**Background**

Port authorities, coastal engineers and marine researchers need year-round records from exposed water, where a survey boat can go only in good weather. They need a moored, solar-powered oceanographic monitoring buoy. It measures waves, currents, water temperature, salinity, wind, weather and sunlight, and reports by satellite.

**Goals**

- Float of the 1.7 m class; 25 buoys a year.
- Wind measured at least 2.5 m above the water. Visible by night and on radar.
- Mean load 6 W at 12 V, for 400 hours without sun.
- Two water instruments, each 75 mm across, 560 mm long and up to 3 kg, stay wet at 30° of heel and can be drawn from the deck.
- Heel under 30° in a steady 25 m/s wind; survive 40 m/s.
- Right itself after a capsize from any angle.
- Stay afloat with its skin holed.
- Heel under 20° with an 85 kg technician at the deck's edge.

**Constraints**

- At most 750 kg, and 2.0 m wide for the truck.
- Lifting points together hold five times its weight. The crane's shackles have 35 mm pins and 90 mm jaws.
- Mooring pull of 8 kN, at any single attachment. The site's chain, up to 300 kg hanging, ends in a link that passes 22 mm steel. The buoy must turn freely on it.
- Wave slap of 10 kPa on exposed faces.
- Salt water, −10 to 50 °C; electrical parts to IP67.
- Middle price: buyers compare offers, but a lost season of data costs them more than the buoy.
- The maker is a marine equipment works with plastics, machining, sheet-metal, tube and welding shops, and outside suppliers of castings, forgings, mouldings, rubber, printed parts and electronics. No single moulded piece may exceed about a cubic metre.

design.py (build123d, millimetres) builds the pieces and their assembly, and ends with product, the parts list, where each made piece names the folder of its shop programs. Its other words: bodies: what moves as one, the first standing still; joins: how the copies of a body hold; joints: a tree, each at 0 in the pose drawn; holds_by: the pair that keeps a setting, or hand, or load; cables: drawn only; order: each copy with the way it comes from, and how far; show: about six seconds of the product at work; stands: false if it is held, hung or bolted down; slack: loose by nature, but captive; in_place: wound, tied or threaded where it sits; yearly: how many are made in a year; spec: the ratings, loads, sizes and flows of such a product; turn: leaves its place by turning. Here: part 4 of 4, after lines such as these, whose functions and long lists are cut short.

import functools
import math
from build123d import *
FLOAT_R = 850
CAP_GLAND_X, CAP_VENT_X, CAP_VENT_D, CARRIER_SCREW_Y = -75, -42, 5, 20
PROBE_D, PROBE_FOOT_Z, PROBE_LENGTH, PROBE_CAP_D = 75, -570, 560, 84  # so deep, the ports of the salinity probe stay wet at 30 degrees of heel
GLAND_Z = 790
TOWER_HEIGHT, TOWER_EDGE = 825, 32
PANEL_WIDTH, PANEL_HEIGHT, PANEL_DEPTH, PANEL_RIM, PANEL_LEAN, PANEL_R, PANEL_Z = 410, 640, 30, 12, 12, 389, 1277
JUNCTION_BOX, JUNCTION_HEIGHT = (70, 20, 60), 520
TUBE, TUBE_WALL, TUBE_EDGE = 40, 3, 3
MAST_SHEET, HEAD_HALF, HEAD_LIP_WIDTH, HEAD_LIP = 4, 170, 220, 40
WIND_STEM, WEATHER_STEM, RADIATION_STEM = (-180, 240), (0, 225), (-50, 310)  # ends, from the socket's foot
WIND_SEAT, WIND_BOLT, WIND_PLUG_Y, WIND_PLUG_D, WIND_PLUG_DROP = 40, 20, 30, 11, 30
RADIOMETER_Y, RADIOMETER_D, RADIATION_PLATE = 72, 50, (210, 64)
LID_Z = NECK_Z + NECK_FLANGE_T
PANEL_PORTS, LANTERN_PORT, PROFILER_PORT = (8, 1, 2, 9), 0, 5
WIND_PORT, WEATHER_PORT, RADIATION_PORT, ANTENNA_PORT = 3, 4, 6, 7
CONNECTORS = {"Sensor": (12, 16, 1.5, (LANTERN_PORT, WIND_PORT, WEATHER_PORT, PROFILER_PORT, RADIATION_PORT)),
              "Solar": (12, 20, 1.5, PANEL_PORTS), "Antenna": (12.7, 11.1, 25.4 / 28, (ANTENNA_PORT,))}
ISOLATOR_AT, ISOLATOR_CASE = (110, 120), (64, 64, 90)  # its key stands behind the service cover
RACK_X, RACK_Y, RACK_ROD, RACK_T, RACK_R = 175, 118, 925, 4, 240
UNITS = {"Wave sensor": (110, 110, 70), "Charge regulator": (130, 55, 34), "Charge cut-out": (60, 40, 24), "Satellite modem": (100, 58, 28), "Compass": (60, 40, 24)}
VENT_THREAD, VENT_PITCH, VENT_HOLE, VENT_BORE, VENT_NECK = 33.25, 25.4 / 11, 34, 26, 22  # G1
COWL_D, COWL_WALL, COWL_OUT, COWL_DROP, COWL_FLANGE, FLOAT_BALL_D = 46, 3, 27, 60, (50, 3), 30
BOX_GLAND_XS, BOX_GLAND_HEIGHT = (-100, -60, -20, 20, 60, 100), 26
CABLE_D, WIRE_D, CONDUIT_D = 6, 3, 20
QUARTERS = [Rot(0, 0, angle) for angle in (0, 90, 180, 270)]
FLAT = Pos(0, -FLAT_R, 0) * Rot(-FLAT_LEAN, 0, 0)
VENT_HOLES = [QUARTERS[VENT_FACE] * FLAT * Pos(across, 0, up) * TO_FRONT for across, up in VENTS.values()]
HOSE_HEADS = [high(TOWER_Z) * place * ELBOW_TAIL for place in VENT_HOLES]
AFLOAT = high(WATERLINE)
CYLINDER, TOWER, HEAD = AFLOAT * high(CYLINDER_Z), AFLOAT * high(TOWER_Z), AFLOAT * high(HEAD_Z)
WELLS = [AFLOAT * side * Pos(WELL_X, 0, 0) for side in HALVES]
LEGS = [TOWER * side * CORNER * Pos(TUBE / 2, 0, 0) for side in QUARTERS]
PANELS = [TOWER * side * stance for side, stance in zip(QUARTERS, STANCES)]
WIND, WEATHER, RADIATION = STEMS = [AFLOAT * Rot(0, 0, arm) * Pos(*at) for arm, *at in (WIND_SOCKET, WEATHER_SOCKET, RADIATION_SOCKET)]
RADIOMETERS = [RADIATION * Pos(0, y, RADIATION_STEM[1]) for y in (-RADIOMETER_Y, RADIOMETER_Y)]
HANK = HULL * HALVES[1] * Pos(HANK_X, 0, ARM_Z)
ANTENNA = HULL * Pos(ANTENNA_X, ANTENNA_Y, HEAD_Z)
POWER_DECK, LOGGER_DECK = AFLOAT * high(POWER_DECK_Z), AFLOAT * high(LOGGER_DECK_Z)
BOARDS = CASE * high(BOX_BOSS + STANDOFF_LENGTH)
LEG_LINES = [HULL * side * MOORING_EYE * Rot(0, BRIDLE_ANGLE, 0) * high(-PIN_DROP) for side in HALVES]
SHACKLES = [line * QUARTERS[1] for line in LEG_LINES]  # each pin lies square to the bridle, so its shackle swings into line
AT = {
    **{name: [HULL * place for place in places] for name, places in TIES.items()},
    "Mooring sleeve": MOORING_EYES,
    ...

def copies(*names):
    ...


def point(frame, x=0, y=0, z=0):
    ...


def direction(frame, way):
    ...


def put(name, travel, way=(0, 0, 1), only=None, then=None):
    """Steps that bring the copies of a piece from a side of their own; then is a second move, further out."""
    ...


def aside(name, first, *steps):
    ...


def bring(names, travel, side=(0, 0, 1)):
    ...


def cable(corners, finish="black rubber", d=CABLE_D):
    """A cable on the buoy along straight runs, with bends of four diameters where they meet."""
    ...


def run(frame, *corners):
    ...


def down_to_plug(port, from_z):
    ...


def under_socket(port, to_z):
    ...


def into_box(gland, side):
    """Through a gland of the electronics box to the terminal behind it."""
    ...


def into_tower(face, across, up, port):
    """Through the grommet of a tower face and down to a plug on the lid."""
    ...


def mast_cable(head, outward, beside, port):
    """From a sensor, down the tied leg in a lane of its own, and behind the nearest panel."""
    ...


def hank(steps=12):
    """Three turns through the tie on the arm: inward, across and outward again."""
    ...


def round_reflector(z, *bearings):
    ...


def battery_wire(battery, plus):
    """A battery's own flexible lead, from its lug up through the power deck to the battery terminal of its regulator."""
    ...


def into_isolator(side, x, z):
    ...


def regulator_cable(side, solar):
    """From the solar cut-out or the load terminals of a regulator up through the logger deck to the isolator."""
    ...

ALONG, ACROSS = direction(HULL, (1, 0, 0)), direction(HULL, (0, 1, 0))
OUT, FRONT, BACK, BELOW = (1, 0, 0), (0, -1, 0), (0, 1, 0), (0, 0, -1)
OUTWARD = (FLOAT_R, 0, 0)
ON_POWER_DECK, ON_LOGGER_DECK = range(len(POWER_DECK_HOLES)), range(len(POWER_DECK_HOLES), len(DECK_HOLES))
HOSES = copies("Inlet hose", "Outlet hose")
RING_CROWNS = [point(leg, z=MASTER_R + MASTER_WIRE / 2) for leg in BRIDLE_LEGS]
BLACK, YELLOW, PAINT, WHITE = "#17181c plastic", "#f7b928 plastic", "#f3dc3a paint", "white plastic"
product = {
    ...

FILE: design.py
    # Supply: two 12 V banks of 200 Ah. Each battery has a 5 A fuse and its own pair of 1.5 mm2 leads (16 A), so a bank gives 10 A at most, by twin ferrules into 12 A terminals.
    # Each bank stays wired, plus and minus, to its regulator, which two opposite panels (70 W, 4 A) feed through an over-voltage cut-out.
    # The main isolator (there is no stop button) opens both poles of each regulator's solar input and load output, so all beyond it is dead by day too.
    # The two load outputs meet through diodes on the power board, which gives four rails, each with a self-resetting fuse:
    # lantern 12 V 0.1 A and logger 12 V 0.1 A, always on; sensors 12 V 0.3 A and modem 12 V 1 A, both switched by the logger and cut under 11.5 V.
    # Wind, weather, radiation, current, wave and compass each have a logger port with its own fuse and RS-485 driver, and a four-core cable;
    # the modem takes its rail and RS-232 likewise, and its antenna by 50 ohm coaxial cable through the TNC bulkhead.
    # The salinity probe has its own cell and store, and no lead.
    # Spare loops under the lid and in the profiler's well let lid and cap lift off; the cables are drawn without them
    "cables": [
        mast_cable(run(WIND, (0, WIND_PLUG_Y, WIND_STEM[1] - WIND_PLUG_DROP), (0, WIND_PLUG_Y, 30)) + round_reflector(2630, 195), 1, 1, WIND_PORT),
        mast_cable(run(WEATHER, (-18, 0, WEATHER_STEM[1]), (-48, 0, 150), (-48, 0, 5), (-180, 0, 5)) + round_reflector(2660, 70, 112, 158, 200), -1, 0, WEATHER_PORT),
        mast_cable(run(ANTENNA, (0, 0, MAST_SHEET), (0, 0, -72)) + round_reflector(2648, 112, 158, 198), -1, 1, ANTENNA_PORT),
        mast_cable(run(RADIOMETERS[1], (0, 0, -110), (0, 0, -262)) + hank() + run(HANK, (-62, -24, -75)), 1, 0, RADIATION_PORT),
        mast_cable(run(HEAD * Rot(0, 0, 205), (64, 0, 30), (215, 0, 30), (215, 0, -90)), 3, 0, LANTERN_PORT),
        cable(run(LEGS[2] * Pos(3, -(TUBE + CONDUIT_D + 1) / 2, 0), (0, 0, 892), (0, 0, 840))  # the conduit round these five
              + run(TOWER * QUARTERS[3] * FLAT, (104, -22, 776), (4, -16, 706), (4, -16, 600)), WHITE, CONDUIT_D),
        cable(run(RADIOMETERS[0], (0, 0, -110), (0, 0, -195), (-60, RADIOMETER_Y, -215)) + run(RADIOMETERS[1], (-12, -12, -195), (-12, -12, -98))),
        *[cable(run(panel, (-8, PANEL_DEPTH / 2, JUNCTION_HEIGHT), (-8, PANEL_DEPTH / 2, 340)) + into_tower(face, -9.5, 0, PANEL_PORTS[face])) for face, panel in enumerate(PANELS)],
        cable(run(WELLS[1], (0, 0, PROBE_FOOT_Z + PROBE_LENGTH), (0, 0, 330), (CAP_GLAND_X, 0, 430), (CAP_GLAND_X, 0, 545), (-205, 0, 545), (-205, 0, 700), (-228, 0, GLAND_Z))
              + down_to_plug(PROFILER_PORT, GLAND_Z)),
        *[cable(under_socket(port, 570) + run(AFLOAT, (BOX_GLAND_XS[gland], side * 150, 570)) + into_box(gland, side))
          for port, gland, side in ((WEATHER_PORT, 1, 1), (WIND_PORT, 2, 1), (LANTERN_PORT, 4, 1), (PROFILER_PORT, 0, -1), (RADIATION_PORT, 1, -1))],
        cable(under_socket(ANTENNA_PORT, 600) + run(AFLOAT, (-25, -22, 600), (-208, -22, 600)) + run(LOGGER_DECK, (-208, -22, RACK_T + UNITS["Satellite modem"][2]))),
        *[cable(under_socket(port, z) + run(AFLOAT, (x, 45, z)) + into_isolator(-1, x, z)) for port, x, z in ((PANEL_PORTS[0], 135, 600), (PANEL_PORTS[3], 135, 615))],
        cable(under_socket(PANEL_PORTS[1], 630) + into_isolator(-1, 105, 630)),
        cable(under_socket(PANEL_PORTS[2], 630) + run(AT["Main isolator"][0], (-ISOLATOR_CASE[0] / 2, 0, 630 - LID_Z))),
        cable(run(AFLOAT, (-22, -55, 390), (-22, -195, 390), (-22, -195, 488)) + into_box(2, -1)),
        cable(run(AFLOAT, (188, -30, 480), (188, -68, 480), (150, -68, 480), (150, -125, 480), (150, -135, 545), (20, -135, 545), (20, -150, 520)) + into_box(3, -1)),
        cable(run(AFLOAT, (-205, 50, 480), (-205, 110, 488), (-160, 150, 488)) + into_box(0, 1)),
        *[battery_wire(battery, plus) for battery in range(4) for plus in (True, False)],
        *[regulator_cable(side, solar) for side in (-1, 1) for solar in (True, False)],
        # From each cut-out to the solar terminals of its regulator, and its own sensing leads over the regulator to the regulator's battery terminals
        *[cable(run(AFLOAT, (-105, side * 120, 350), (-65, side * 120, 350))) for side in (-1, 1)],
        *[cable(run(POWER_DECK, (-125, side * 125, RACK_T + UNITS["Charge cut-out"][2]), (-125, side * 125, 50), (95, side * 125, 50), (95, side * 125, 25), (65, side * 125, 25)), d=WIRE_D)
          for side in (-1, 1)],
        cable(into_isolator(-1, 132, 572) + run(AFLOAT, (100, -150, 572)) + into_box(5, -1), "red rubber"),
        cable(run(AFLOAT, (100, 150, LID_Z - ISOLATOR_CASE[2])) + into_box(5, 1), "red rubber"),
        cable(run(BOARDS, (26, 0, 8), (26, 0, 32), (49, 0, 32), (49, 0, 8)), "grey plastic", d=2),
    ],
    "order": [
        *[aside(f"eye {k}", [f"Eye plate-{k + 1}"], *put("Eye boss", 60, only=[k])) for k in range(2)],
        *[aside(f"tie {k}", [f"Mooring boss-{k + 1}"], *put("Tie rod", 60, only=[k]), bring([f"@eye {k}"], 100, direction(AT["Eye plate"][k], FRONT))) for k in range(2)],
        aside("battery well", ["Battery well-1"], *put("Floor plate", 1000), *put("Guide rail", 1000), *put("Neck flange", 60), *put("Lid insert", 40)),
        aside("power deck", ["Power deck-1"], *put("Deck nut", 20, only=ON_POWER_DECK), *put("Guide shoe", 50, OUT, range(8, 12)),
              *[step for unit in ("Wave sensor", "Charge regulator", "Charge cut-out") for step in put(unit, 100)], *put("Unit screw", 100, only=ON_POWER_DECK)),
        aside("box lid", ["Box lid-1"], *put("Desiccant cartridge", 30, BELOW)),
        aside("board plate", ["Board plate-1"], *put("Standoff", 30, BELOW)),
        aside("logger deck", ["Logger deck-1"], *put("Deck nut", 20, only=ON_LOGGER_DECK), *put("Electronics box", 80), *put("Box gland", 40),
              *put("Satellite modem", 80), *put("Compass", 80), *put("Unit screw", 90, only=ON_LOGGER_DECK), bring(["@board plate"], 80),
              *put("Logger board", 80), *put("Power board", 80), *put("Board screw", 80), bring(["@box lid"], 40), *put("Box screw", 40)),
        *[aside(f"tray {k}", [f"Battery tray-{k + 1}"], *put("Tray nut", 20, only=four), *put("Hold-down stud", 40, only=four), *put("Guide shoe", 50, OUT, four))
          for k, four in enumerate((range(4), range(4, 8)))],
        *[aside(f"clamp bar {k}", [f"Clamp bar-{k + 1}"], *put("Battery pad", 20, BELOW, (2 * k, 2 * k + 1))) for k in range(4)],
        aside("rack", ["@tray 0"], *put("Rack rod", 60), *put("Rack nut", 40, only=range(4)), *put("Rack buffer", 40, only=range(4)),
              *[step for tier, pair in enumerate(((0, 1), (2, 3))) for four in [range(4 * tier, 4 * tier + 4)] for step in (
                  *([bring(["@tray 1"], 700)] if tier else []),
                  *put("Battery", RACK_ROD, only=pair), *[bring([f"@clamp bar {k}"], 750) for k in pair], *put("Hold-down nut", 750, only=four),
                  *[step for name in ("Battery fuse", "Fuse lug", "Cable lug", "Pole bush") for step in put(name, 750, only=pair)],
                  *put("Pole washer", 750, only=[k + first for k in pair for first in (0, 4)]), *put("Plus bolt", 750, only=pair), *put("Minus bolt", 750, only=pair),
                  *put("Battery spacer", RACK_ROD, only=four))],
              bring(["@power deck"], 400), *put("Deck spacer", 400), bring(["@logger deck"], 400), *put("Short spacer", 200), *put("Rack handle", 200),
              *put("Rack nut", 200, only=range(4, 8)), *put("Rack nut", 40, only=range(8, 12)), *put("Rack buffer", 40, only=range(4, 8))),
        aside("lid", ["Well lid-1"], *put("Lid handle", 40), *put("Plate seal", 80), *put("Connector plate", 80), *put("Plate washer", 80), *put("Plate screw", 80), *put("Relief vent", 80),
              *[step for kind in CONNECTORS for step in put(f"{kind} socket", 80)], *put("Main isolator", 80, BELOW), *put("Isolator nut", 80), *put("Hose tail", 80), *put("Purge valve", 80)),
        aside("radiation head", ["Radiation stem-1"], *put("Radiation plate", 30), *put("Radiometer", 60, BELOW), *put("Radiometer nut", 40)),
        aside("mast", ["Head plate-1"], *put("Lantern nut", 60), *put("Mast arm", 80, BELOW), *put("Sensor ring", 80), bring(copies("Mast leg"), 80, BELOW),
              *put("Stem socket", 200), *put("Antenna plate", 100), *put("Radar reflector", 1100, BELOW), *put("Reflector strap", 500, BELOW), *put("Reflector bolt", 100),
              *put("Lantern", 100), *put("Lantern screw", 260), *put("Satellite antenna", 100), *put("Antenna screw", 60),
              *put("Wind stem", 400), bring(copies("Wind sensor base", "Wind sensor"), 100), *put("Weather stem", 200), *put("Weather station", 60), bring(["@radiation head"], 300),
              *put("Stem screw", 30), *put("Strap sleeve", 60), *put("Cross bolt", 70), *put("Cross nut", 20), {"put": copies("Cable tie", "Radiometer band"), "in_place": "tied"}),
        *[aside(f"panel {k}", [f"Solar panel-{k}", f"Solar cells-{k}"]) for k in range(1, 5)],
        *[aside(f"vent line {k}", [hose], *put("Hose clip", 40, BELOW, (k, k + 2)), bring([f"Vent elbow-{k + 1}"], 60, direction(HOSE_HEADS[k], BELOW))) for k, hose in enumerate(HOSES)],
        aside("tower", ["Tower-1"], *put("Clamp ring", 900), *put("Leg insert", 180, BELOW, then=(800, 0, 0)), *put("Bracket insert", 180, BELOW, then=(0, -500, 0)),
              *put("Tower core", 60, BELOW), *put("Vent head", 60),
              *[{"put": [f"@vent line {k}"], "path": [direction(VENT_HOLES[k], (0, 0, -40)), (0, 0, -TOWER_HEIGHT)]} for k in (1, 0)],
              *put("Grommet", 40), bring(["@mast"], 450), *put("Leg sleeve", 60), *put("Leg washer", 40), *put("Leg bolt", 90)),
        aside("cylinder", ["Lower cylinder-1"], *put("Cylinder core", 60, BELOW), *put("Cover insert", 90)),
        # The bridle is bought whole; its maker closes each link through the last and welds it
        aside("bridle", ["Bridle ring-1"], *[{"put": [link], "in_place": "threaded"} for link in (*copies("Bridle link")[::-1], *copies("Chafe sleeve"), *copies("Bridle ring")[1:])],
              *[{**bring([f"Buoy shackle-{k + 1}"], 200, direction(shackle, (-1, 0, 0))), "turn": {"at": RING_CROWNS[k], "axis": direction(shackle, BACK), "angle": 90}} for k, shackle in enumerate(SHACKLES)]),
        *[aside(f"bumper {k}", [f"Clamp bumper-{k + 1}"], *put("Bumper nut", 30, BELOW, [k])) for k in range(4)],
        *[aside(f"collared {k + 1}", copies(probe), *put("Sensor clamp", 600, BELOW, (2 * k, 2 * k + 1))) for k, probe in enumerate(("Salinity probe", "Current profiler"))],
        *[aside(f"probe {k + 1}", [f"Cap skirt-{k + 1}"], *put("Cap top", 40, only=[k]), *put("Cap gland", 140, only=[k]), *put("Sensor carrier", 140, BELOW, [k]),
                *put("Carrier screw", 40, only=pair), *put("Carrier nut", 140, only=pair), bring([f"@collared {k + 1}"], 200, direction(WELLS[k], FRONT)),
                *put("Clamp screw", 220, only=range(4 * k, 4 * k + 4)), *put("Clamp nut", 100, only=range(4 * k, 4 * k + 4)),
                *put("Pinch screw", 200, only=pair), *put("Pinch nut", 200, only=pair),
                *[bring([f"@bumper {n}"], 40, direction(WELLS[k], FRONT)) for n in pair]) for k, pair in enumerate(((0, 1), (2, 3)))],

        {"put": ["Keel-1"]}, *put("Bottom half", 400, BACK), *[bring([f"@tie {k}"], 600) for k in range(2)], *put("Mooring sleeve", 120),
        *put("Deck half", 900, BACK, [0]), bring(copies("Lifting sleeve"), 100, ACROSS),
        *put("Deck half", 900, BACK, [1]), *put("Well pipe", 900), *put("Pipe insert", 40),
        # While the beads are fused by steam lances and dried, the shell lies in a cooled cradle, a mandrel fills the well, and the tail's port vents
        {"put": ["Ballast-1"], "in_place": "poured"}, bring(["@battery well"], 1000), {"put": ["Foam core-1"], "in_place": "poured"}, *put("Fill plug", 100),
        *put("Mooring bush", 100), *put("Lifting bush", 100), *put("Bush circlip", 20, BELOW),
        # The plugs come with the tower's cables; they are mated, and the lower hose clips tightened, last, through the service opening
        bring(["@rack"], 1000), *put("Lid seal", 40), bring(["@lid"], 80), *put("Lid washer", 80), *put("Lid bolt", 100),
        *[step for kind in CONNECTORS for step in put(f"{kind} plug", 80)],
        bring(["@probe 1"], 1150), bring(["@probe 2"], 1150), *put("Cap spacer", 60), *put("Cap screw", 60),
        *put("Flange gasket", 150), bring(["@cylinder"], 150), *put("Short sleeve", 100), *put("Backing strip", 200, OUT), *put("Neck bolt", 120, then=OUTWARD),
        *put("Flange washer", 34, only=range(12), then=OUTWARD), *put("Disc spring", 30, then=OUTWARD), *put("Flange nut", 30, only=range(12), then=OUTWARD), *put("Tower gland", 90),
        *put("Grab ring", 80), *put("Long sleeve", 160), bring(["@tower"], 600), *put("Tower bolt", 190, then=OUTWARD),
        *put("Flange washer", 30, only=range(12, 24), then=OUTWARD), *put("Flange nut", 30, only=range(12, 24), then=OUTWARD),
        *put("Lower bracket", 400, FRONT), *put("Upper bracket", 400, FRONT), *put("Back bracket", 400, FRONT), *put("Bracket screw", 400),
        *[bring([f"@panel {k + 1}"], 300, direction(panel, FRONT)) for k, panel in enumerate(PANELS)],
        *[bring(copies("Panel shim")[4 * k:4 * k + 4], 40, direction(panel, FRONT)) for k, panel in enumerate(PANELS)], *put("Panel screw", 40),
        *put("Cover gasket", 400, OUT), *put("Service cover", 400, OUT), *put("Cover spacer", 100), *put("Cover washer", 100), *put("Cover screw", 100),
        bring(["@bridle"], 400, BELOW), bring(copies("Swivel jaw", "Swivel eye"), 120, BELOW), *put("Shackle", 120, BELOW),
        *put("Buoy shackle pin", 220), *put("Mooring pin", 200), *put("Mooring nut", 45, then=(0, FLOAT_R, 0)), *put("Split pin", 60),
    ],
    "show": [
        {"light": True, "seconds": 0.5},
        {"move": {"drift": 20, "shackle pitch": -25, "swivel yaw": 40}, "seconds": 1.5},
        {"move": {"drift": -20, "shackle pitch": 30, "swivel yaw": 0}, "seconds": 2},
        {"move": {"drift": 0, "shackle pitch": 0, "roll": 15, "swivel yaw": -60}, "seconds": 1.3},
        {"move": {"roll": -15, "swivel yaw": -120}, "seconds": 1.5},
        {"move": {"roll": 0, "swivel yaw": -180}, "seconds": 1.2},
    ],
    "stands": False,  # the water carries it; ashore it sits in a tall cradle, or lies on its side
    "spec": {"grams": 565000, "size": [2 * FLOAT_R, 2 * FLOAT_R, None], "volts": 12, "watts": 6, "run_hours": 400, "ip": 67, "use": "outdoor, wet, salt water", "celsius": [-10, 50],
             "flows": [{"of": "air", "bar": 0, "bore": VENT_BORE - 1, **{end: point(head, z=COWL_OUT) for end, head in zip(("in", "out"), AT["Vent head"])}}],
             "loads": [*[{"on": eye, "newtons": 16000, "way": [0, 0, 1]} for eye in copies("Lifting bush")],  # five times its weight on the two eyes
                       *[{"on": eye, "newtons": 8000, "way": direction(leg, BELOW)} for eye, leg in zip(copies("Mooring bush"), LEG_LINES)]]},  # all its spare buoyancy on one leg
}
